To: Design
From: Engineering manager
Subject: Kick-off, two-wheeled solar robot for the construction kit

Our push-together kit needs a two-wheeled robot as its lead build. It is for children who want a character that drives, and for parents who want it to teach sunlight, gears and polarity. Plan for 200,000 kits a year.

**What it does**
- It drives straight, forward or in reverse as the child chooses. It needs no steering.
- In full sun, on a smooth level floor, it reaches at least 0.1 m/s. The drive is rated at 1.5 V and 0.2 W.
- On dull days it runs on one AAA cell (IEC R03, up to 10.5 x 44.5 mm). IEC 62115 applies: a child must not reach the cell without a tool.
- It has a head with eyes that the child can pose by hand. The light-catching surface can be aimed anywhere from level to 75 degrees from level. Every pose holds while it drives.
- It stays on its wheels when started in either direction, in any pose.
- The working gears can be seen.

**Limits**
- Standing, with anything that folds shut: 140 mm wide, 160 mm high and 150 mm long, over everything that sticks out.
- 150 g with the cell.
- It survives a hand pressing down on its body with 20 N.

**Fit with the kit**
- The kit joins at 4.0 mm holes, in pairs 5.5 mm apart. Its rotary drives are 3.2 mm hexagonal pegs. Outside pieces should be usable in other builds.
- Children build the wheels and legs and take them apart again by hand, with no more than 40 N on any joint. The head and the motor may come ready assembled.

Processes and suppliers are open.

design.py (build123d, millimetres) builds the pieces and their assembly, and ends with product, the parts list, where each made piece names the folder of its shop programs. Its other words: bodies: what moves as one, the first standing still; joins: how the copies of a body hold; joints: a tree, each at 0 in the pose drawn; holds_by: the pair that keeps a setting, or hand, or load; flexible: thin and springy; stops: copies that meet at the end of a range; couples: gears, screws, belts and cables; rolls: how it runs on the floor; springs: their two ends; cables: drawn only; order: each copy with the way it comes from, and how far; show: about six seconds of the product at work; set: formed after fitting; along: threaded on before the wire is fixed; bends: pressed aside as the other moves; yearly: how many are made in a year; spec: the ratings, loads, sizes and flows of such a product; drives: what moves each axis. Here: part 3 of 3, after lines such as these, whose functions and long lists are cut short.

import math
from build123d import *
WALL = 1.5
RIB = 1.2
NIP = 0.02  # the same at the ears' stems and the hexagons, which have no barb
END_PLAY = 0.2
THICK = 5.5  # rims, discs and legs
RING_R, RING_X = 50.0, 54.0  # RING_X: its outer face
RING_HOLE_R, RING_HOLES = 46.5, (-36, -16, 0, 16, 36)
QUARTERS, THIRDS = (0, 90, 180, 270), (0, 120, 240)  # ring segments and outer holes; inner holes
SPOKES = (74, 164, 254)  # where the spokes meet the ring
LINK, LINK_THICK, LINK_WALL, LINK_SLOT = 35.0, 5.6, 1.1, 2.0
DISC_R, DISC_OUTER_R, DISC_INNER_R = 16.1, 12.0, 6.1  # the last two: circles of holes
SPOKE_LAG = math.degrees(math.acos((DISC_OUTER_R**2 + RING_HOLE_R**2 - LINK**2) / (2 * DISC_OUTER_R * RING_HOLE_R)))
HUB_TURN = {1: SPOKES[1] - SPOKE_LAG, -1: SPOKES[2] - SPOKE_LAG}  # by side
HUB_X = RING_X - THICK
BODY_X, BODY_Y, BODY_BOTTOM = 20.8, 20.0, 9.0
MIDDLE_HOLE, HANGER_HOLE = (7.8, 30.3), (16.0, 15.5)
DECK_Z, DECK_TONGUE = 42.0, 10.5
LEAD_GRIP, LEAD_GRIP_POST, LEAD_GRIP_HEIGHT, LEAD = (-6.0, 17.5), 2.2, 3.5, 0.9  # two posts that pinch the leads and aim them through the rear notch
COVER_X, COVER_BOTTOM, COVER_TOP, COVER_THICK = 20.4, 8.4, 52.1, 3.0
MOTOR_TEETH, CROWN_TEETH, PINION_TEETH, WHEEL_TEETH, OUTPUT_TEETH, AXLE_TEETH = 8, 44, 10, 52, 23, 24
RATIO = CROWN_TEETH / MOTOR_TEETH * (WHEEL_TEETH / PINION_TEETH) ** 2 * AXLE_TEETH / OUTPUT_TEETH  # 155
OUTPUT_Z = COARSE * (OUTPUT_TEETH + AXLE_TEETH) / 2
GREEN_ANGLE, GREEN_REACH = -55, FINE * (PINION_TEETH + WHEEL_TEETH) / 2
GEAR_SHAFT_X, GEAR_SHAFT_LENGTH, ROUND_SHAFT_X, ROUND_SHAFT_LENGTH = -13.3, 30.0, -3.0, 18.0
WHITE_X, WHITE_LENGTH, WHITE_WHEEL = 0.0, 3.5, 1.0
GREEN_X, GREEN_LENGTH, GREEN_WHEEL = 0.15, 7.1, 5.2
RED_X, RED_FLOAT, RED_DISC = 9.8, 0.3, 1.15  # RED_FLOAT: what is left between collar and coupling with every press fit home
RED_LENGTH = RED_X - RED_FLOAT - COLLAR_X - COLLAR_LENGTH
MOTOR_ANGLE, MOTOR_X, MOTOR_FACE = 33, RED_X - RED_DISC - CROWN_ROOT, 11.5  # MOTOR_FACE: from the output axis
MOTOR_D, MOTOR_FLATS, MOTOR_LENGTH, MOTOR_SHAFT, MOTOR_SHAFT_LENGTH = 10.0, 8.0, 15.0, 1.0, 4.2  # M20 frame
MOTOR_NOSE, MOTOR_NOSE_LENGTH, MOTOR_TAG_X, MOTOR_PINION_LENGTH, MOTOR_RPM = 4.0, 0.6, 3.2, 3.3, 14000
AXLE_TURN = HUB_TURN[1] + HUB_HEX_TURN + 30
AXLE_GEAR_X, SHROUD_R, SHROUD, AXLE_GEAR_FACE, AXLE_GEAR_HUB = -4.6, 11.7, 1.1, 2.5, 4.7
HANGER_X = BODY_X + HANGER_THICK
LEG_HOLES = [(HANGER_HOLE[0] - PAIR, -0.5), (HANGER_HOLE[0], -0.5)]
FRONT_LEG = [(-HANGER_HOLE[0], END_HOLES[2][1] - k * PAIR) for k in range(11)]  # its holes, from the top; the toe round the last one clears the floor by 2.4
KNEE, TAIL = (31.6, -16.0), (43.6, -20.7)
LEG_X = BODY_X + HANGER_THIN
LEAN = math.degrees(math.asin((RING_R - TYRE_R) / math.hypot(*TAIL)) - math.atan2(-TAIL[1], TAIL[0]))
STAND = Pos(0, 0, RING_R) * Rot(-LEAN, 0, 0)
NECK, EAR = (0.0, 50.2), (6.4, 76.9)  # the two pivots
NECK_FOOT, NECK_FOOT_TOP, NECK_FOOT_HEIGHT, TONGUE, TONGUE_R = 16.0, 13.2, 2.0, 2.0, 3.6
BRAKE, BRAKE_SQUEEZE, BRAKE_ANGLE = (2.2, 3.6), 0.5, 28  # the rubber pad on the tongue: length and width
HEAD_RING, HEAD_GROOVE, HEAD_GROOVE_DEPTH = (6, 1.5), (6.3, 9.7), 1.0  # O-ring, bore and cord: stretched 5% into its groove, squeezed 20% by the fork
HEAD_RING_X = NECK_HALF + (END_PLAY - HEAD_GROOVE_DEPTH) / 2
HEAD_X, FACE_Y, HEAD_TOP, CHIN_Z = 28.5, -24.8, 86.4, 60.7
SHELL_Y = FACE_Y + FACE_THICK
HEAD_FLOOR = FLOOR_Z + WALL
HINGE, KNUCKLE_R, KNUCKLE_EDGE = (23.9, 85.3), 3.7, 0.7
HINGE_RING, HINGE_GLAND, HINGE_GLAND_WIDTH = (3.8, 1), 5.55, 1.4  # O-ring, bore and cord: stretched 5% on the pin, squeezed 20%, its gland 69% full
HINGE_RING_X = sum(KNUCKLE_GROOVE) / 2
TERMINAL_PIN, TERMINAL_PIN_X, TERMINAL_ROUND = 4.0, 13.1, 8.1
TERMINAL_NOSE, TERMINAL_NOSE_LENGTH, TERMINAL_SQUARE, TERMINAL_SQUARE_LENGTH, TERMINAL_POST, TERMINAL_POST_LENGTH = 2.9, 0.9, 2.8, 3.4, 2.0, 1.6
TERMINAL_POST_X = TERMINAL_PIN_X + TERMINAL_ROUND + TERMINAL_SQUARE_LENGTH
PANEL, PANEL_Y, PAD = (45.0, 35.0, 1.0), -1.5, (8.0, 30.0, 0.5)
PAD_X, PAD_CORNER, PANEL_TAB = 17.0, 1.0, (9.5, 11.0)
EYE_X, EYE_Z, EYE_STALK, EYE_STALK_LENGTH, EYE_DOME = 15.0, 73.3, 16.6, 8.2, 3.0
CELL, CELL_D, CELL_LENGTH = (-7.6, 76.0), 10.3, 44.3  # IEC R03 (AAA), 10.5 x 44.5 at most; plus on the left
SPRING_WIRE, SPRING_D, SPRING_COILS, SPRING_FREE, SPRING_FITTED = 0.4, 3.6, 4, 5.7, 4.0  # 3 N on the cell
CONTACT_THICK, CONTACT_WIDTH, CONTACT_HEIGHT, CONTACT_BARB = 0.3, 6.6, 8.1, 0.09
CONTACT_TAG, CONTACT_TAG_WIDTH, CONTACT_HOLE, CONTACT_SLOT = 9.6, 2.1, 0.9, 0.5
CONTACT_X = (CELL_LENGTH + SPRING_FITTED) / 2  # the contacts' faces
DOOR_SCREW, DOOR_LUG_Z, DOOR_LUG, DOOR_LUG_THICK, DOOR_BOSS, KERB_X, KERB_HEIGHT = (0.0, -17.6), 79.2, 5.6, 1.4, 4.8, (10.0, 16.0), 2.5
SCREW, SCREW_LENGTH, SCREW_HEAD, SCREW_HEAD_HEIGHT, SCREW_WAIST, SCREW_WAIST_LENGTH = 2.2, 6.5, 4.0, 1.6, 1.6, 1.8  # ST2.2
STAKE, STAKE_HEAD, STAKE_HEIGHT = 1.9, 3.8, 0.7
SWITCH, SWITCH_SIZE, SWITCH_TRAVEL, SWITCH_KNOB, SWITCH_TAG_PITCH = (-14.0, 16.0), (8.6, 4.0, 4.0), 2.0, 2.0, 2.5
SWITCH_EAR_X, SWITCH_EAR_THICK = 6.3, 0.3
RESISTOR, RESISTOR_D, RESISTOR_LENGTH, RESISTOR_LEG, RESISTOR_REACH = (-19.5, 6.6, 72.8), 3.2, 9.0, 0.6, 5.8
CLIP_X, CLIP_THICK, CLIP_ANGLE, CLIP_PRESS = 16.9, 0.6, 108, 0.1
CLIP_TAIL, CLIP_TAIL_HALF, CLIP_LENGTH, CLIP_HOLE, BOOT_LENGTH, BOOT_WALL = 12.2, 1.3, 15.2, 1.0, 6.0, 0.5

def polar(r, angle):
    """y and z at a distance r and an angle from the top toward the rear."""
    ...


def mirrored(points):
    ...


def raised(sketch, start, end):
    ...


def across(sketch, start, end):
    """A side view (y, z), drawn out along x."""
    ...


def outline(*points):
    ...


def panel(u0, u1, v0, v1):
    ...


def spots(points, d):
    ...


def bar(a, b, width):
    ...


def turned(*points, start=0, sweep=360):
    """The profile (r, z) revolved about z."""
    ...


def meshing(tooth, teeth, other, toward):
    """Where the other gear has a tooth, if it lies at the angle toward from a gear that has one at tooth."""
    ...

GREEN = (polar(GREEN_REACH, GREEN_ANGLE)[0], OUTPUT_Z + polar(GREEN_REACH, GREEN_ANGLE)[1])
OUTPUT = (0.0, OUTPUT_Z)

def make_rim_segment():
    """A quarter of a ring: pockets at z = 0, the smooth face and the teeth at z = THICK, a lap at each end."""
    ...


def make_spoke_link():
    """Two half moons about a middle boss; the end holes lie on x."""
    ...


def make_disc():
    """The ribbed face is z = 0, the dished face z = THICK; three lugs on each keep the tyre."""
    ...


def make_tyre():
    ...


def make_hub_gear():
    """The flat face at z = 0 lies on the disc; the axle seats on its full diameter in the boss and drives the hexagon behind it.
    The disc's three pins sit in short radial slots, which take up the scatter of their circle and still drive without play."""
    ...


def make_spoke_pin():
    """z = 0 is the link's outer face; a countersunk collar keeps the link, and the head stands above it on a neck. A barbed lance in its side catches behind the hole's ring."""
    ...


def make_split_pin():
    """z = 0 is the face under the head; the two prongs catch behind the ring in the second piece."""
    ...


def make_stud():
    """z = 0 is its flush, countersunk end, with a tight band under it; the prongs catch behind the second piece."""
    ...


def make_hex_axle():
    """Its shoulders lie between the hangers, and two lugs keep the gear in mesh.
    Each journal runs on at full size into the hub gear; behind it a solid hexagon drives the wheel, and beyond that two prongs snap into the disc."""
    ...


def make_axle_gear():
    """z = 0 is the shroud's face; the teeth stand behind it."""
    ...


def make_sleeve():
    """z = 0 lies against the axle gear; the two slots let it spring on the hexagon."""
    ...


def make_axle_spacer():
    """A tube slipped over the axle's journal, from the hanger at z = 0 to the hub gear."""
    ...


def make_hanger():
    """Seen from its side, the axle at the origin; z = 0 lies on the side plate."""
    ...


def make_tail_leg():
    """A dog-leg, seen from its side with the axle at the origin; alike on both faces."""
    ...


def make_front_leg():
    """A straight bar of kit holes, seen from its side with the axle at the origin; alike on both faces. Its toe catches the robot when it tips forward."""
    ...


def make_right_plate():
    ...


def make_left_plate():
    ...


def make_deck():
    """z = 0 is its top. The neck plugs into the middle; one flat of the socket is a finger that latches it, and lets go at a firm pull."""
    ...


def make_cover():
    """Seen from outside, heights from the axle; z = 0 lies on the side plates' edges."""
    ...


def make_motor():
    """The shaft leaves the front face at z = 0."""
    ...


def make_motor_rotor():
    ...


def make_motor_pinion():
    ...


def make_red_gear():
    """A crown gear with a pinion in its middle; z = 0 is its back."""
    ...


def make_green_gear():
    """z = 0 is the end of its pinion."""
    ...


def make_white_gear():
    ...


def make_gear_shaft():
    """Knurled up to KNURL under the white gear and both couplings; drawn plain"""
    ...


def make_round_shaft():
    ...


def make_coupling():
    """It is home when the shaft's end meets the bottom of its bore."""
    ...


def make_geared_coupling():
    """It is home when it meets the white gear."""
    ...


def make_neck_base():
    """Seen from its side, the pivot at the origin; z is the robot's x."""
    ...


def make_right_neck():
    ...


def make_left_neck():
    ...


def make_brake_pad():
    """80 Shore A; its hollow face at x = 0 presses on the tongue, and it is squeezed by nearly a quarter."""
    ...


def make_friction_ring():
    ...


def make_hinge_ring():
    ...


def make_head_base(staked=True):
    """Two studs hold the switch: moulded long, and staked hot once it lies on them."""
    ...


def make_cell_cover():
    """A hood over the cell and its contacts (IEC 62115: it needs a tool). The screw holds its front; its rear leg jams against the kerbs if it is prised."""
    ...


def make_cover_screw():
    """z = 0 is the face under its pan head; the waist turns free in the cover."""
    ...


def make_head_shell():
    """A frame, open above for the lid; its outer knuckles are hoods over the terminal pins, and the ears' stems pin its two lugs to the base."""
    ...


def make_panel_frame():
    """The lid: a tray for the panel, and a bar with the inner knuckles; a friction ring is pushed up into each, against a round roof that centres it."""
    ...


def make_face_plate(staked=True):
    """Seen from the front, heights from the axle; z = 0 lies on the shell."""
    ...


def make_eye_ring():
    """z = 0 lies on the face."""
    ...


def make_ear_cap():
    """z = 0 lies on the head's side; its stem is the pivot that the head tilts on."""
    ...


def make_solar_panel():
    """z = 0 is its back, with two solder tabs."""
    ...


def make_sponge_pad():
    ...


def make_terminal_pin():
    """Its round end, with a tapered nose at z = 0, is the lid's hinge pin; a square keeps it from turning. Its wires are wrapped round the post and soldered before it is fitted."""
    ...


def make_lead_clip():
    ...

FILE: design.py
def make_boot():
    """Shrunk over the clip's tail and its soldered lead; it lies as the clip does."""
    middle, end = CLIP_THICK / 2, CLIP_TAIL + BOOT_LENGTH
    with BuildPart() as p:
        add(across(bar((-CLIP_TAIL_HALF, middle), (CLIP_TAIL_HALF, middle), CLIP_THICK + 2 * BOOT_WALL), CLIP_TAIL, end))
        add(across(panel(NIP - CLIP_TAIL_HALF, CLIP_TAIL_HALF - NIP, NIP, CLIP_THICK - NIP), CLIP_TAIL, CLIP_LENGTH), mode=Mode.SUBTRACT)
        add(across(spots([(0, middle)], LEAD), CLIP_LENGTH, end), mode=Mode.SUBTRACT)
    return p.part


def make_resistor():
    """It lies along y, about its middle."""
    with BuildPart() as p:
        Cylinder(RESISTOR_D / 2, RESISTOR_LENGTH, rotation=(90, 0, 0))
        fillet(p.edges().filter_by(GeomType.CIRCLE), 0.8)
        Cylinder(RESISTOR_LEG / 2, 2 * RESISTOR_REACH, rotation=(90, 0, 0))
    return p.part


def contact_outline():
    """A plate that stands on y = 0, with a barb on each edge that bites into its slot, and a solder tag along +x."""
    half, tag = CONTACT_WIDTH / 2, CONTACT_HEIGHT - CONTACT_TAG_WIDTH
    edge = [(half - 0.4, 0), (half, 0.6), (half, 2), (half + CONTACT_BARB, 3), (half + CONTACT_BARB, 4), (half, 4.2)]
    return [*edge, (half, tag), (CONTACT_TAG, tag), (CONTACT_TAG, CONTACT_HEIGHT), (-half, CONTACT_HEIGHT), *[(-x, y) for x, y in edge[::-1]]]


def make_cell_contact():
    with BuildPart() as p:
        with BuildSketch():
            add(outline(*contact_outline()))
            with Locations((CONTACT_TAG - RIB, CONTACT_HEIGHT - CONTACT_TAG_WIDTH / 2)):
                Circle(CONTACT_HOLE / 2, mode=Mode.SUBTRACT)
        extrude(amount=CONTACT_THICK)
    return p.part


def make_cell_spring():
    """At its fitted length; one end is soldered to the minus contact."""
    with BuildPart() as p:
        with BuildSketch():
            Circle(SPRING_D / 2)
            Circle(SPRING_D / 2 - SPRING_WIRE, mode=Mode.SUBTRACT)
        extrude(amount=SPRING_FITTED)
    return p.part


def make_cell():
    r = CELL_D / 2
    with BuildPart() as p:
        add(turned((0, 0), (r - 0.4, 0), (r, 0.5), (r, CELL_LENGTH - 1.7), (r - 0.4, CELL_LENGTH - 1.2), (1.85, CELL_LENGTH - 1.2), (1.85, CELL_LENGTH), (0, CELL_LENGTH)))
    return p.part


def make_switch():
    """z = 0 is the face that the knob leaves; three tags stand on its back, and an ear at each end."""
    reach, wide = SWITCH_TRAVEL + SWITCH_KNOB / 2, SWITCH_KNOB / 2 + 0.05
    with BuildPart() as p:
        Box(*SWITCH_SIZE, align=(Align.CENTER, Align.CENTER, Align.MIN))
        ears = [(-SWITCH_EAR_X, 0), (SWITCH_EAR_X, 0)]
        add(raised(bar(*ears, SWITCH_SIZE[1]), 0, SWITCH_EAR_THICK))
        add(raised(spots(ears, STAKE + 0.1), 0, SWITCH_EAR_THICK), mode=Mode.SUBTRACT)
        add(raised(panel(-reach, reach, -wide, wide), 0, 2), mode=Mode.SUBTRACT)
        with Locations(*[(k * SWITCH_TAG_PITCH, 0, SWITCH_SIZE[2] + 1) for k in (-1, 0, 1)]):
            Box(0.4, 0.9, 2)
    return p.part


def make_switch_knob():
    with BuildPart() as p:
        add(raised(panel(-SWITCH_KNOB / 2, SWITCH_KNOB / 2, -SWITCH_KNOB / 2, SWITCH_KNOB / 2), -WALL - 1.2, 1.95))
    return p.part


# ---- Placing
def on_x(x, centre=(0, 0), angle=90, way=1):
    """A piece's z along +x or -x through the point (y, z), its own x at that angle."""
    return STAND * Plane((x, *centre), x_dir=(0, *polar(1, angle)), z_dir=(way, 0, 0)).location


def facing(x, y, z=0, way=-1):
    """A piece's z toward the front, or the rear."""
    return STAND * Plane((x, y, z), x_dir=(-way, 0, 0), z_dir=(0, way, 0)).location


def spoke_ends(angle):
    return polar(DISC_OUTER_R, angle - SPOKE_LAG), polar(RING_HOLE_R, angle)


def spoke_place(side, angle):
    (y0, z0), (y1, z1) = spoke_ends(angle)
    return on_x(side * (RING_X + LINK_THICK / 2), ((y0 + y1) / 2, (z0 + z1) / 2), math.degrees(math.atan2(y1 - y0, z1 - z0)))

def at(x, y, z):
    return [round(v, 4) for v in (STAND * Pos(x, y, z)).position]


def toward(x, y, z):
    return [round(v, 6) for v in (Rot(-LEAN, 0, 0) * Pos(x, y, z)).position]


def on_motor(r, x=0):
    y, z = polar(r, MOTOR_ANGLE)
    return MOTOR_X + x, y, OUTPUT_Z + z


SIDES = (1, -1)
MOTOR_WAY = (0, *polar(1, MOTOR_ANGLE))
MOTOR_PLACE = STAND * Plane(on_motor(MOTOR_FACE), x_dir=(1, 0, 0), z_dir=-Vector(MOTOR_WAY)).location
RED_TURN = MOTOR_ANGLE + 180 / CROWN_TEETH
GREEN_TURN = meshing(RED_TURN, PINION_TEETH, WHEEL_TEETH, GREEN_ANGLE)
WHITE_TURN = meshing(GREEN_TURN, PINION_TEETH, WHEEL_TEETH, GREEN_ANGLE + 180)
OUTPUT_TURN = meshing(AXLE_TURN, AXLE_TEETH, OUTPUT_TEETH, 0)
CELL_END_X = CONTACT_X - SPRING_FITTED  # its minus end
CLIP_WAY = (0, *polar(1, CLIP_ANGLE))

if __name__ == "__main__":
    cover, hanger, stud, leg, sleeve, spacer = make_cover(), make_hanger(), make_stud(), make_tail_leg(), make_sleeve(), make_axle_spacer()
    front_leg = make_front_leg()
    segment, link, disc, tyre, hub_gear = make_rim_segment(), make_spoke_link(), make_disc(), make_tyre(), make_hub_gear()
    spoke_pin, split_pin, eye_ring, ear_cap = make_spoke_pin(), make_split_pin(), make_eye_ring(), make_ear_cap()
    pad, terminal_pin, clip, contact = make_sponge_pad(), make_terminal_pin(), make_lead_clip(), make_cell_contact()
    friction_ring, hinge_ring, boot = make_friction_ring(), make_hinge_ring(), make_boot()
    assembly = Compound(children=[
        on_x(0) * make_right_plate(),  # Right plate-1
        on_x(0) * make_left_plate(),  # Left plate-1
        STAND * Pos(0, 0, DECK_Z) * make_deck(),  # Deck-1
        *[facing(0, way * BODY_Y, way=way) * cover for way in (-1, 1)],  # Cover
        MOTOR_PLACE * make_motor(),  # Motor-1
        MOTOR_PLACE * make_motor_rotor(),  # Motor rotor-1
        MOTOR_PLACE * Pos(0, 0, MOTOR_SHAFT_LENGTH - MOTOR_PINION_LENGTH) * make_motor_pinion(),  # Motor pinion-1
        on_x(RED_X, OUTPUT, RED_TURN, -1) * make_red_gear(),  # Red gear-1
        on_x(GREEN_X, GREEN, GREEN_TURN) * make_green_gear(),  # Green gear-1
        on_x(ROUND_SHAFT_X, GREEN) * make_round_shaft(),  # Round shaft-1
        on_x(WHITE_X, OUTPUT, WHITE_TURN) * make_white_gear(),  # White gear-1
        on_x(GEAR_SHAFT_X, OUTPUT) * make_gear_shaft(),  # Gear shaft-1
        on_x(0, OUTPUT) * make_coupling(),  # Coupling-1
        on_x(0, OUTPUT, OUTPUT_TURN, -1) * make_geared_coupling(),  # Geared coupling-1
        *[on_x(s * BODY_X, angle=90 * s, way=s) * hanger for s in SIDES],  # Hanger
        *[on_x(s * HANGER_X, c, 0, s) * stud for s in SIDES for c in mirrored([HANGER_HOLE])],  # Stud
        *[on_x(s * (LEG_X + THICK / 2)) * leg for s in SIDES],  # Tail leg
        *[on_x(s * (LEG_X + THICK), c, way=s) * stud for s in SIDES for c in LEG_HOLES],  # Stud
        *[on_x(s * (LEG_X + THICK / 2)) * front_leg for s in SIDES],  # Front leg
        *[on_x(s * (LEG_X + THICK), c, way=s) * stud for s in SIDES for c in FRONT_LEG[:2]],  # Stud
        on_x(0, angle=AXLE_TURN) * make_hex_axle(),  # Hex axle-1
        on_x(AXLE_GEAR_X, angle=AXLE_TURN, way=-1) * make_axle_gear(),  # Axle gear-1
        *[on_x(x, angle=AXLE_TURN, way=s) * sleeve for s, x in zip(SIDES, (AXLE_GEAR_X, AXLE_GEAR_X - AXLE_GEAR_HUB))],  # Sleeve
        *[on_x(s * (HANGER_X + END_PLAY), way=s) * spacer for s in SIDES],  # Axle spacer
        *[on_x(s * HUB_X, angle=HUB_TURN[s], way=-s) * hub_gear for s in SIDES],  # Hub gear
        *[on_x(s * HUB_X, angle=HUB_TURN[s], way=s) * disc for s in SIDES],  # Disc
        *[on_x(s * (HUB_X + THICK / 2)) * tyre for s in SIDES],  # Tyre
        *[on_x(s * RING_X, polar(DISC_INNER_R, HUB_TURN[s] + a), way=s) * split_pin for s in SIDES for a in THIRDS],  # Split pin
        *[on_x(s * HUB_X, angle=a, way=s) * segment for s in SIDES for a in QUARTERS],  # Rim segment
        *[spoke_place(s, a) * link for s in SIDES for a in SPOKES],  # Spoke link
        *[on_x(s * (RING_X + LINK_THICK), c, a - SPOKES[0], s) * spoke_pin for s in SIDES for a in SPOKES for c in spoke_ends(a)],  # Spoke pin
        *[on_x(s * (LEG_X - END_PLAY - THICK), TAIL, 180, s) * disc for s in SIDES],  # Disc
        *[on_x(s * (LEG_X - END_PLAY - THICK / 2), TAIL) * tyre for s in SIDES],  # Tyre
        *[on_x(s * (LEG_X + THICK + 0.1), TAIL, 150, s) * split_pin for s in SIDES],  # Split pin
        on_x(0, NECK) * make_neck_base(),  # Neck base-1
        on_x(0, NECK) * make_right_neck(),  # Right neck-1
        on_x(0, NECK) * make_left_neck(),  # Left neck-1
        on_x(0, NECK, BRAKE_ANGLE) * Pos(TONGUE_R - BRAKE_SQUEEZE) * make_brake_pad(),  # Brake pad-1
        *[on_x(s * HEAD_RING_X, EAR) * friction_ring for s in SIDES],  # Friction ring
        *[on_x(s * HINGE_RING_X, HINGE) * hinge_ring for s in SIDES],  # Hinge ring
        STAND * make_head_base(),  # Head base-1
        STAND * make_head_shell(),  # Head shell-1
        facing(0, SHELL_Y) * make_face_plate(),  # Face plate-1
        *[facing(s * EYE_X, FACE_Y, EYE_Z) * eye_ring for s in SIDES],  # Eye ring
        *[on_x(s * HEAD_X, EAR, way=s) * ear_cap for s in SIDES],  # Ear cap
        STAND * make_panel_frame(),  # Panel frame-1
        *[STAND * Pos(s * PAD_X, PANEL_Y, HINGE[1] - PANEL[2] - PAD[2]) * pad for s in SIDES],  # Sponge pad
        STAND * Pos(0, PANEL_Y, HINGE[1] - PANEL[2]) * make_solar_panel(),  # Solar panel-1
        *[on_x(s * TERMINAL_PIN_X, HINGE, way=s) * terminal_pin for s in SIDES],  # Terminal pin
        *[on_x(s * CLIP_X - CLIP_THICK / 2, HINGE, CLIP_ANGLE) * clip for s in SIDES],  # Lead clip
        on_x(CLIP_X - CLIP_THICK / 2, HINGE, CLIP_ANGLE) * boot,  # Black boot-1
        on_x(-CLIP_X - CLIP_THICK / 2, HINGE, CLIP_ANGLE) * boot,  # Red boot-1
        *[on_x(x, (CELL[0], HEAD_FLOOR)) * contact for x in (CONTACT_X, -CONTACT_X - CONTACT_THICK)],  # Cell contact
        on_x(CELL_END_X, CELL) * make_cell_spring(),  # Cell spring-1
        on_x(CELL_END_X, CELL, way=-1) * make_cell(),  # Cell-1
        STAND * make_cell_cover(),  # Cell cover-1
        STAND * Pos(*DOOR_SCREW, DOOR_LUG_Z + DOOR_LUG_THICK) * make_cover_screw(),  # Cover screw-1
        STAND * Pos(*RESISTOR) * make_resistor(),  # Resistor-1
        STAND * Pos(*SWITCH, HEAD_FLOOR) * make_switch(),  # Switch-1
        STAND * Pos(*SWITCH, HEAD_FLOOR) * make_switch_knob(),  # Switch knob-1
    ])

GREY, DARK, BLACK, BLUE, ORANGE = "#64666f plastic", "#35373c plastic", "#151617 plastic", "#1c86c0 plastic", "clear #ff6400 plastic"
ACETAL, LEFT, RIGHT = "acetal (POM)", [-1, 0, 0], [1, 0, 0]
UP, DOWN, FRONT, REAR = toward(0, 0, 1), toward(0, 0, -1), toward(0, -1, 0), toward(0, 1, 0)
OUT = {1: RIGHT, -1: LEFT}
NECK_RANGE, HEAD_RANGE, LID_RANGE = [-53.5, 38], [-28, 17.5], [-90, 0]  # positive is forward and down


def made(finish, *names, material="ABS"):
    return {name: {"folder": name.lower().replace(" ", "_"), "material": material, "finish": finish} for name in names}


def copies(name, first, last):
    return [f"{name}-{k}" for k in range(first, last + 1)]


def joined(how, *pairs):
    return [[a, b, how] for a, b in pairs]


def put(way, travel, *names):
    return {"put": list(names), "from": way, "travel": travel}


def hinge(name, on, moves, centre, x=0, **more):
    return {"name": name, "type": "hinge", "on": on, "moves": moves, "at": at(x, *centre), "axis": RIGHT, **more}


def lead(colour, *points, d=LEAD):
    """A wire through (body, place, heading)."""
    return {"d": d, "finish": f"{colour} plastic", "through": [[body, at(*place), toward(*heading)] for body, place, heading in points]}


def wheel(k):
    """The copies of wheel 1 (right) or 2 (left)."""
    return dict(gear=f"Hub gear-{k}", disc=f"Disc-{k}", tyre=f"Tyre-{k}", splits=copies("Split pin", 3 * k - 2, 3 * k), rim=copies("Rim segment", 4 * k - 3, 4 * k),
                links=copies("Spoke link", 3 * k - 2, 3 * k), pins=copies("Spoke pin", 6 * k - 5, 6 * k))


def wheel_copies(k):
    return [c for v in wheel(k).values() for c in ([v] if isinstance(v, str) else v)]


def wheel_joins(k):
    w = wheel(k)
    snaps = [("Hex axle-1", w["disc"]), *[(pin, w["gear"]) for pin in w["splits"]]]
    presses = [("Hex axle-1", w["gear"]), *zip(w["rim"], w["rim"][1:] + w["rim"][:1]), *[(pin, w["disc"]) for pin in w["splits"]]]
    for link, inner, outer, rim in zip(w["links"], w["pins"][::2], w["pins"][1::2], w["rim"][1:]):
        snaps += [(inner, w["disc"]), (outer, rim)]
        presses += [(inner, link), (outer, link)]
    return [*joined("snap", *snaps), *joined("press", *presses)]


def wheel_steps(k, side):
    w, out, inward = wheel(k), OUT[side], OUT[-side]
    return [{"group": f"ring {k}", "steps": [{"put": w["rim"][:1]}, put(inward if side > 0 else out, 10, w["rim"][1]), put(inward if side > 0 else out, 10, w["rim"][2]),
                                             {**put(toward(0, -1, 0), 30, w["rim"][3]), "turn": {"at": at(side * (RING_X - THICK / 2), 0, 0), "axis": FRONT, "angle": -8}}]},
            {"group": f"wheel {k}", "steps": [{"put": [w["disc"]]}, put(out, 10, w["tyre"]), put(inward, 10, w["gear"]), put(out, 15, *w["splits"]), put(out, 15, *w["links"]),
                                              put(out, 15, *w["pins"][::2]), put(inward, 25, f"@ring {k}"), put(out, 15, *w["pins"][1::2])]},
            put(out, 30, f"Axle spacer-{k}"), put(out, 25, f"@wheel {k}")]


def leg_steps(k, side):
    return [put(OUT[side], 12, f"Tail leg-{k}"), put(OUT[side], 12, *copies("Stud", 2 * k + 3, 2 * k + 4)),
            put(OUT[side], 12, f"Front leg-{k}"), put(OUT[side], 12, *copies("Stud", 2 * k + 7, 2 * k + 8)),
            {"group": f"tail wheel {k}", "steps": [{"put": [f"Disc-{k + 2}"]}, put(OUT[side], 10, f"Tyre-{k + 2}")]},
            put(toward(0, 1, -1), 45, f"@tail wheel {k}"), put(OUT[side], 15, f"Split pin-{k + 6}")]


def clip_steps(k, colour):
    return [{"group": f"clip {k}", "steps": [{"put": [f"Lead clip-{k}"]}, put(toward(*CLIP_WAY), 8, f"{colour} boot-1")]}, put(toward(*CLIP_WAY), 12, f"@clip {k}")]


def motor_lead(colour, side):
    """From a motor tag through the grip on the deck and out over the floor of the rear cover's notch, 5 mm or more under the head at its stop.
    From there a loop of 85 mm leads to its clip, of which the joints' ranges take 70."""
    tag, x, low = on_motor(MOTOR_FACE + MOTOR_LENGTH + 1.6, side * MOTOR_TAG_X), LEAD_GRIP[0] - side * LEAD / 2, DECK_Z + 1.2
    on_clip = lambda r: (side * CLIP_X, HINGE[0] + r * CLIP_WAY[1], HINGE[1] + r * CLIP_WAY[2])
    inward = [-v for v in CLIP_WAY]
    return lead(colour, ("frame", tag, (-1, -0.3 - 0.2 * side, 0.3 + 0.3 * side)), ("frame", (-1.5, 13.4 - side / 2, low + 1.8 + side / 2), (-1, 0, -0.3)),
                ("frame", (x, LEAD_GRIP[1], low), (0, 1, 0)), ("frame", (x, BODY_Y + COVER_THICK + 1, low), (0, 1, 0)), ("frame", (side * 4 - 12, 46, 42), (0, 1, 0.3)),
                ("head", (side * 13 - 5, 59, 67), (0.3 * side + 0.2, 0, 1)), ("head", on_clip(CLIP_TAIL + BOOT_LENGTH), inward), ("head", on_clip(CLIP_LENGTH), inward))


def switch_tag(k):
    return SWITCH[0] + k * SWITCH_TAG_PITCH, SWITCH[1], HEAD_FLOOR + SWITCH_SIZE[2] + 1.8


def panel_tab(side):
    return side * PANEL_TAB[0], PANEL_TAB[1], HINGE[1] - PANEL[2] - 0.3


def pin_post(side, along):
    return side * (TERMINAL_POST_X + along), HINGE[0], HINGE[1] - TERMINAL_POST / 2


def contact_tag(side):
    return side * CONTACT_X, CELL[0] + CONTACT_TAG - RIB, HEAD_FLOOR + CONTACT_HEIGHT - CONTACT_TAG_WIDTH / 2


def resistor_leg(way):
    return RESISTOR[0], RESISTOR[1] + way * RESISTOR_REACH, RESISTOR[2]


product = {
    "name": "Wheel-bot, solar construction kit robot",
    "yearly": 200000,
    "pieces": {
        **made(GREY, "Right plate", "Left plate", "Deck", "Hanger", "Tail leg", "Front leg", "Disc", "Spoke link", "Ear cap", "Cell cover"),
        "Head base": {"folder": "head_base", "material": "ABS", "finish": GREY, "set": True},
        "Face plate": {"folder": "face_plate", "material": "ABS", "finish": BLACK, "set": True},
        **made(BLACK, "Rim segment", "Hub gear", "Neck base", "Head shell", "Panel frame"),
        **made(DARK, "Right neck", "Left neck"),
        **made(BLUE, "Hex axle", "Sleeve", "Axle spacer", "Spoke pin", "Split pin", "Stud", material=ACETAL),
        **made(ORANGE, "Cover", "Eye ring", material="PC"),
        **made(GREY, "Tyre", "Brake pad", material="TPE"),
        **made("#7d7f88 plastic", "Axle gear", material=ACETAL),
        **made(BLACK, "Coupling", "Geared coupling", material=ACETAL),
        **made("yellow plastic", "Motor pinion", material=ACETAL),
        **made("red plastic", "Red gear", material=ACETAL),
        **made("green plastic", "Green gear", material=ACETAL),
        **made("white plastic", "White gear", material=ACETAL),
        **made("nickel", "Round shaft", material="steel C45"),
        **made("nickel", "Gear shaft", material="cold-heading steel C10C"),
        **made("nickel", "Terminal pin", material="brass C260"),
        **made("black foam", "Sponge pad", material="foam"),
        **made("nickel", "Cell contact", material="phosphor bronze"),
        **made("nickel", "Cell spring", material="spring steel"),
        "Lead clip": {"folder": "lead_clip", "material": "phosphor bronze", "finish": "nickel", "flexible": True},
        "Motor": {"bought": "M20 brushed DC motor 1.2 V 0.2 W 14000 rpm", "finish": "zinc steel", "material": "steel", "grams": 4.7},
        "Motor rotor": {"bought": "M20 brushed DC motor 1.2 V 0.2 W 14000 rpm", "finish": "steel", "material": "steel", "grams": 0.11},
        "Solar panel": {"bought": "solar panel 45 x 35, 1.5 V 150 mA", "finish": "#1a1b1f plastic", "material": "FR4", "grams": 3},
        "Friction ring": {"bought": "ORING {}x{}".format(*HEAD_RING)},
        "Hinge ring": {"bought": "ORING {}x{}".format(*HINGE_RING)},
        "Resistor": {"bought": "flameproof fusible resistor 7.5 ohm 0.5 W", "finish": "#8a8d93 paint", "material": "ceramic", "grams": 0.25},
        "Cover screw": {"bought": "captive pan-head screw for plastics ST2.2 x 6.5, cross recess", "finish": "zinc steel", "material": "steel", "grams": 0.28,
                        "threads": [{"male": True, "d": SCREW, "pitch": -0.8, "from": [0, 0, -SCREW_WAIST_LENGTH], "to": [0, 0, -SCREW_LENGTH]}]},
        **{f"{colour.title()} boot": {"bought": f"heat-shrink tube 3.2, {colour}", "finish": f"{colour} plastic", "material": "LDPE", "grams": 0.03} for colour in ("black", "red")},
        "Cell": {"bought": "CELL AAA", "grams": 11.5},
        "Switch": {"bought": "slide switch on-off-on 6 V 0.5 A", "finish": "zinc steel", "material": "steel", "grams": 0.3},
        "Switch knob": {"bought": "slide switch on-off-on 6 V 0.5 A", "finish": "black plastic", "material": "PA6", "grams": 0.03},
    },
    "bodies": {
        "frame": ["Right plate-1"],
        "rotor": ["Motor rotor-1", "Motor pinion-1"],
        "red gear": ["Red gear-1"],
        "green gear": ["Green gear-1"],
        "output": ["White gear-1", "Gear shaft-1", "Coupling-1", "Geared coupling-1"],
        "wheels": ["Hex axle-1", "Axle gear-1", *copies("Sleeve", 1, 2), *copies("Axle spacer", 1, 2), *wheel_copies(1), *wheel_copies(2)],
        "right tail wheel": ["Disc-3", "Tyre-3", "Split pin-7"],
        "left tail wheel": ["Disc-4", "Tyre-4", "Split pin-8"],
        "neck": ["Right neck-1", "Left neck-1", "Brake pad-1", *copies("Friction ring", 1, 2)],
        "head": ["Head base-1", "Head shell-1", "Face plate-1", "Cell-1", "Cell spring-1", "Cell cover-1", "Cover screw-1", "Resistor-1", "Switch-1", "Black boot-1", "Red boot-1",
                 *[c for n in ("Eye ring", "Ear cap", "Terminal pin", "Lead clip", "Cell contact") for c in copies(n, 1, 2)]],
        "lid": ["Panel frame-1", "Solar panel-1", *copies("Sponge pad", 1, 2), *copies("Hinge ring", 1, 2)],
        "knob": ["Switch knob-1"],
    },
    # Barbs catch by 0.3 on ramps, so that the kit comes apart again by hand: a pin goes in and out at about 30 N. The covers' hooks are square.
    # The head, the motor with its pinion and the leads come built from the factory.
    "joins": [
        *joined("press", ("Right plate-1", "Left plate-1"), ("Round shaft-1", "Right plate-1"), ("Motor rotor-1", "Motor pinion-1"),
                *[("Gear shaft-1", c) for c in ("White gear-1", "Coupling-1", "Geared coupling-1")], *[("Hex axle-1", c) for c in copies("Sleeve", 1, 2)],
                ("Right neck-1", "Left neck-1"), ("Head shell-1", "Head base-1"), *[(c, "Head base-1") for c in (*copies("Ear cap", 1, 2), *copies("Cell contact", 1, 2))],
                *[(c, "Face plate-1") for c in copies("Eye ring", 1, 2)], ("Black boot-1", "Lead clip-1"), ("Red boot-1", "Lead clip-2"),
                *[(c, f"Hanger-{k}") for k in (1, 2) for c in copies("Stud", 2 * k - 1, 2 * k)], *[(c, f"Tail leg-{k}") for k in (1, 2) for c in copies("Stud", 2 * k + 3, 2 * k + 4)],
                *[(c, f"Front leg-{k}") for k in (1, 2) for c in copies("Stud", 2 * k + 7, 2 * k + 8)]),
        *joined("press", *[(f"Tyre-{k}", f"Disc-{k}") for k in range(1, 5)]),  # stretched over the lugs, and kept between them
        *wheel_joins(1),
        *wheel_joins(2),
        *joined("snap", *[(c, plate) for k, plate in ((1, "Right plate-1"), (2, "Left plate-1")) for c in (*copies("Cover", 1, 2), *copies("Stud", 2 * k - 1, 2 * k))],
                *[(c, f"Hanger-{k}") for k in (1, 2) for c in (*copies("Stud", 2 * k + 3, 2 * k + 4), *copies("Stud", 2 * k + 7, 2 * k + 8))], *[(f"Split pin-{k + 4}", f"Disc-{k}") for k in (3, 4)],
                ("Neck base-1", "Deck-1")),
        *joined("stake", ("Face plate-1", "Head shell-1"), ("Head base-1", "Switch-1")),
        *joined("solder", ("Cell spring-1", "Cell contact-1")),
        *joined("clamp", *[(f"Lead clip-{k}", f"Terminal pin-{k}") for k in (1, 2)]),
        *joined("glue", ("Resistor-1", "Head base-1")),
        *joined("glue", *[(pad, c) for pad in copies("Sponge pad", 1, 2) for c in ("Panel frame-1", "Solar panel-1")]),  # the pads are self-adhesive
    ],
    "joints": [
        hinge("axle", "frame", "wheels", (0, 0)),
        hinge("output", "frame", "output", OUTPUT),
        hinge("green gear", "frame", "green gear", GREEN, GREEN_X + GREEN_LENGTH / 2),
        hinge("red gear", "frame", "red gear", OUTPUT, RED_X - RED_LENGTH / 2),
        {"name": "motor", "type": "hinge", "on": "frame", "moves": "rotor", "at": at(*on_motor(MOTOR_FACE)), "axis": toward(*MOTOR_WAY)},
        hinge("right tail wheel", "frame", "right tail wheel", TAIL, LEG_X + THICK / 2),
        hinge("left tail wheel", "frame", "left tail wheel", TAIL, -LEG_X - THICK / 2),
        # Weight asks 12, 5 and 1.5 mN m of the next three at most; the rubber holds about 40, 45 and 7.
        hinge("neck", "frame", "neck", NECK, range=NECK_RANGE, holds_by=["Brake pad-1", "Neck base-1"]),
        hinge("head tilt", "neck", "head", EAR, range=HEAD_RANGE, holds_by=["Friction ring-1", "Head base-1"]),
        hinge("panel", "head", "lid", HINGE, range=LID_RANGE, holds_by=["Hinge ring-1", "Terminal pin-1"]),
        {"name": "selector", "type": "slide", "on": "head", "moves": "knob", "at": at(*SWITCH, HEAD_FLOOR), "axis": RIGHT, "range": [-SWITCH_TRAVEL, SWITCH_TRAVEL], "holds_by": ["Switch knob-1", "Switch-1"]},
    ],
    "stops": [
        {"joint": "neck", "at": NECK_RANGE[0], "between": ["Head base-1", "Cover-2"]},
        {"joint": "neck", "at": NECK_RANGE[1], "between": ["Head base-1", "Cover-1"]},
        {"joint": "head tilt", "at": HEAD_RANGE[0], "between": ["Head base-1", "Right neck-1"]},
        {"joint": "head tilt", "at": HEAD_RANGE[1], "between": ["Eye ring-1", "Cover-1"]},
        {"joint": "panel", "at": LID_RANGE[0], "between": ["Panel frame-1", "Head base-1"]},
        {"joint": "panel", "at": LID_RANGE[1], "between": ["Panel frame-1", "Head base-1"]},
        *[{"joint": "selector", "at": s * SWITCH_TRAVEL, "between": ["Switch knob-1", "Switch-1"]} for s in SIDES],
    ],
    "bends": [["Brake pad-1", "Neck base-1"]],  # the tongue squeezes the pad all through its range
    "springs": [{"copy": "Cell spring-1", "from": ["head", at(CONTACT_X, *CELL)], "to": ["head", at(CELL_END_X, *CELL)]}],
    "couples": [
        {"follows": "output", "drive": "axle", "ratio": -AXLE_TEETH / OUTPUT_TEETH, "between": ["Geared coupling-1", "Axle gear-1"]},
        {"follows": "green gear", "drive": "output", "ratio": -WHEEL_TEETH / PINION_TEETH, "between": ["Green gear-1", "White gear-1"]},
        {"follows": "red gear", "drive": "green gear", "ratio": -WHEEL_TEETH / PINION_TEETH, "between": ["Red gear-1", "Green gear-1"]},
        {"follows": "motor", "drive": "red gear", "ratio": -CROWN_TEETH / MOTOR_TEETH, "between": ["Motor pinion-1", "Red gear-1"]},
    ],
    # At 1.5 V and 0.13 A the motor gives 0.075 mN m at 14,000 rpm, through 155 : 1 at 60%; rolling takes 2.5 mN m.
    # Panel and cell both give 0.15 A at most, so 8 mN m at a stall, and 12.5 with the body's inertia at a start: less than the 13 that hold the tail down in reverse, with the neck up to 2 degrees forward. Beyond that the front legs catch it.
    "drives": [{"joint": "axle", "by": ["Motor-1", "Motor rotor-1"], "rated": 0.007, "peak": 0.008, "speed": round(MOTOR_RPM * 6 / RATIO), "brake": False}],
    # For level floors: it leans forward onto its front legs on a slope of 7 degrees, and tips backward on one of 13 or more.
    "rolls": {"along": [0, -1, 0], "wheels": [["axle", *copies("Rim segment", 1, 8)], ["right tail wheel", "Tyre-3"], ["left tail wheel", "Tyre-4"]], "driven_by": "axle"},
    # One rail, 1.5 V: from the panel (150 mA) or the AAA cell (145 mA at most, through the resistor), never both. There is no driver, sensor or brake.
    # Stalled, the motor (3.3 ohm) then takes 0.07 W; with the clips shorted, the resistor takes 0.33 W.
    # The switch (sun, off, cell) lies in the plus lead and stops the motor (0.13 A at its rating); all wire is 28 AWG, soldered to tags and posts.
    # Plus reaches the motor by the left terminal pin and the red lead, minus by the right pin and the black lead; swapping the clips reverses it.
    # The panel's leads lie in loops of 34 mm, of which the open lid takes 23.
    "cables": [
        motor_lead("red", -1),
        motor_lead("black", 1),
        lead("red", ("lid", panel_tab(-1), (0, 0, -1)), ("head", (-14, 10.5, 79.4), (-1, 0, 0)), ("head", (-21, 12, 79.5), (-0.6, 1, 0)), ("head", (-18, 17.5, 79.8), (1, 0, 0)),
             ("head", switch_tag(1), (0.5, -0.3, -1)), d=0.7),
        lead("black", ("lid", panel_tab(1), (0, 0, -1)), ("head", (14, 10.5, 78), (1, 0, -0.3)), ("head", (21, 13, 77.5), (0.5, 1, 0)), ("head", (23.6, 18.5, 79), (0.6, 1, 0.6)),
             ("head", pin_post(1, 0.5), (0, 0.7, 1)), d=0.7),
        lead("red", ("head", contact_tag(-1), (1, 0, -0.3)), ("head", resistor_leg(-1), (0.3, 0, -1)), d=0.7),
        lead("red", ("head", resistor_leg(1), (0, 0.3, 1)), ("head", switch_tag(-1), (0.7, 1, 0.2)), d=0.7),
        lead("red", ("head", switch_tag(0), (-0.5, 1, 0.3)), ("head", (-22.5, 18.8, 78.3), (-1, 0.2, 0.2)), ("head", pin_post(-1, 0.8), (0, 0.7, 1)), d=0.7),
        lead("black", ("head", contact_tag(1), (-1, 0.2, -0.5)), ("head", (21.5, 6.4, 73.2), (0, 1, 0)), ("head", (22.8, 17, 75), (0.3, 1, 0.6)), ("head", (25.6, 20.6, 79), (0.1, 0.7, 1)),
             ("head", pin_post(1, 1.2), (0, 0.4, 1)), d=0.7),
    ],
    "order": [
        {"put": ["Right plate-1"]},
        put(LEFT, 25, "Round shaft-1"),
        {"group": "motor", "steps": [{"put": ["Motor-1", "Motor rotor-1"]}, put(toward(*[-v for v in MOTOR_WAY]), 8, "Motor pinion-1")]},
        {"group": "output end", "steps": [{"put": ["Gear shaft-1"]}, put(RIGHT, 20, "Red gear-1"), put(RIGHT, 12, "Coupling-1")]},
        put(LEFT, 45, "@output end"),
        put(LEFT, 30, "@motor"),
        put(LEFT, 25, "Green gear-1"),
        put(LEFT, 25, "White gear-1"),
        put(LEFT, 20, "Geared coupling-1"),
        put(LEFT, 45, "Deck-1"),
        put(LEFT, 30, "Left plate-1"),
        put(FRONT, 12, "Cover-1"),
        put(REAR, 12, "Cover-2"),
        {"group": "axle", "steps": [{"put": ["Hex axle-1"]}, put(LEFT, 52, "Axle gear-1"), put(RIGHT, 62, "Sleeve-1"), put(LEFT, 48, "Sleeve-2")]},
        put(DOWN, 20, "@axle"),
        put(RIGHT, 35, "Hanger-1"),
        put(LEFT, 35, "Hanger-2"),
        put(RIGHT, 12, "Stud-1", "Stud-2"),
        put(LEFT, 12, "Stud-3", "Stud-4"),
        *leg_steps(1, 1),
        *leg_steps(2, -1),
        *wheel_steps(1, 1),
        *wheel_steps(2, -1),
        {"group": "neck", "steps": [{"put": ["Neck base-1"]}, put(LEFT, 10, "Left neck-1"), put(RIGHT, 10, "Brake pad-1"), put(RIGHT, 10, "Right neck-1"),
                                    put(RIGHT, 5, "Friction ring-1"), put(LEFT, 5, "Friction ring-2")]},
        put(UP, 20, "@neck"),
        {"group": "lid", "steps": [{"put": ["Panel frame-1"]}, put(UP, 8, "Sponge pad-1", "Sponge pad-2"), put(UP, 8, "Solar panel-1"), put(DOWN, 10, "Hinge ring-1", "Hinge ring-2"),
                                   put(RIGHT, 12, "Terminal pin-1"), put(LEFT, 12, "Terminal pin-2")]},
        {"group": "shell", "steps": [{"put": ["Head shell-1"]}, put(FRONT, 10, "Face plate-1")]},
        {"group": "minus contact", "steps": [{"put": ["Cell contact-1"]}, put(LEFT, 6, "Cell spring-1")]},
        {"group": "head", "steps": [{"put": ["Head base-1"]}, put(UP, 20, "@minus contact"), put(UP, 20, "Cell contact-2"), put(UP, 20, "Switch-1", "Switch knob-1"), put(UP, 20, "Resistor-1"),
                                    put(UP, 20, "Cell-1"), put(UP, 20, "Cell cover-1"), put(UP, 12, "Cover screw-1"),
                                    put(UP, 15, "@lid"), put(UP, 35, "@shell"), put(FRONT, 15, "Eye ring-1", "Eye ring-2")]},
        put(UP, 25, "@head"),
        put(RIGHT, 32, "Ear cap-1"),
        put(LEFT, 32, "Ear cap-2"),
        *clip_steps(1, "Black"),
        *clip_steps(2, "Red"),
    ],
    "show": [
        {"move": {"panel": -20, "head tilt": 10}, "seconds": 0.8},
        {"move": {"selector": SWITCH_TRAVEL}, "seconds": 0.3},
        {"move": {"axle": 360}, "seconds": 2.5, "steady": True},
        {"move": {"selector": 0}, "seconds": 0.3},
        {"move": {"neck": -30, "head tilt": -15, "panel": -70}, "seconds": 1.2},
        {"move": {"neck": 0, "head tilt": 0, "panel": 0}, "seconds": 1},
    ],
    "spec": {"grams": 142, "volts": 1.5, "watts": 0.2},
}
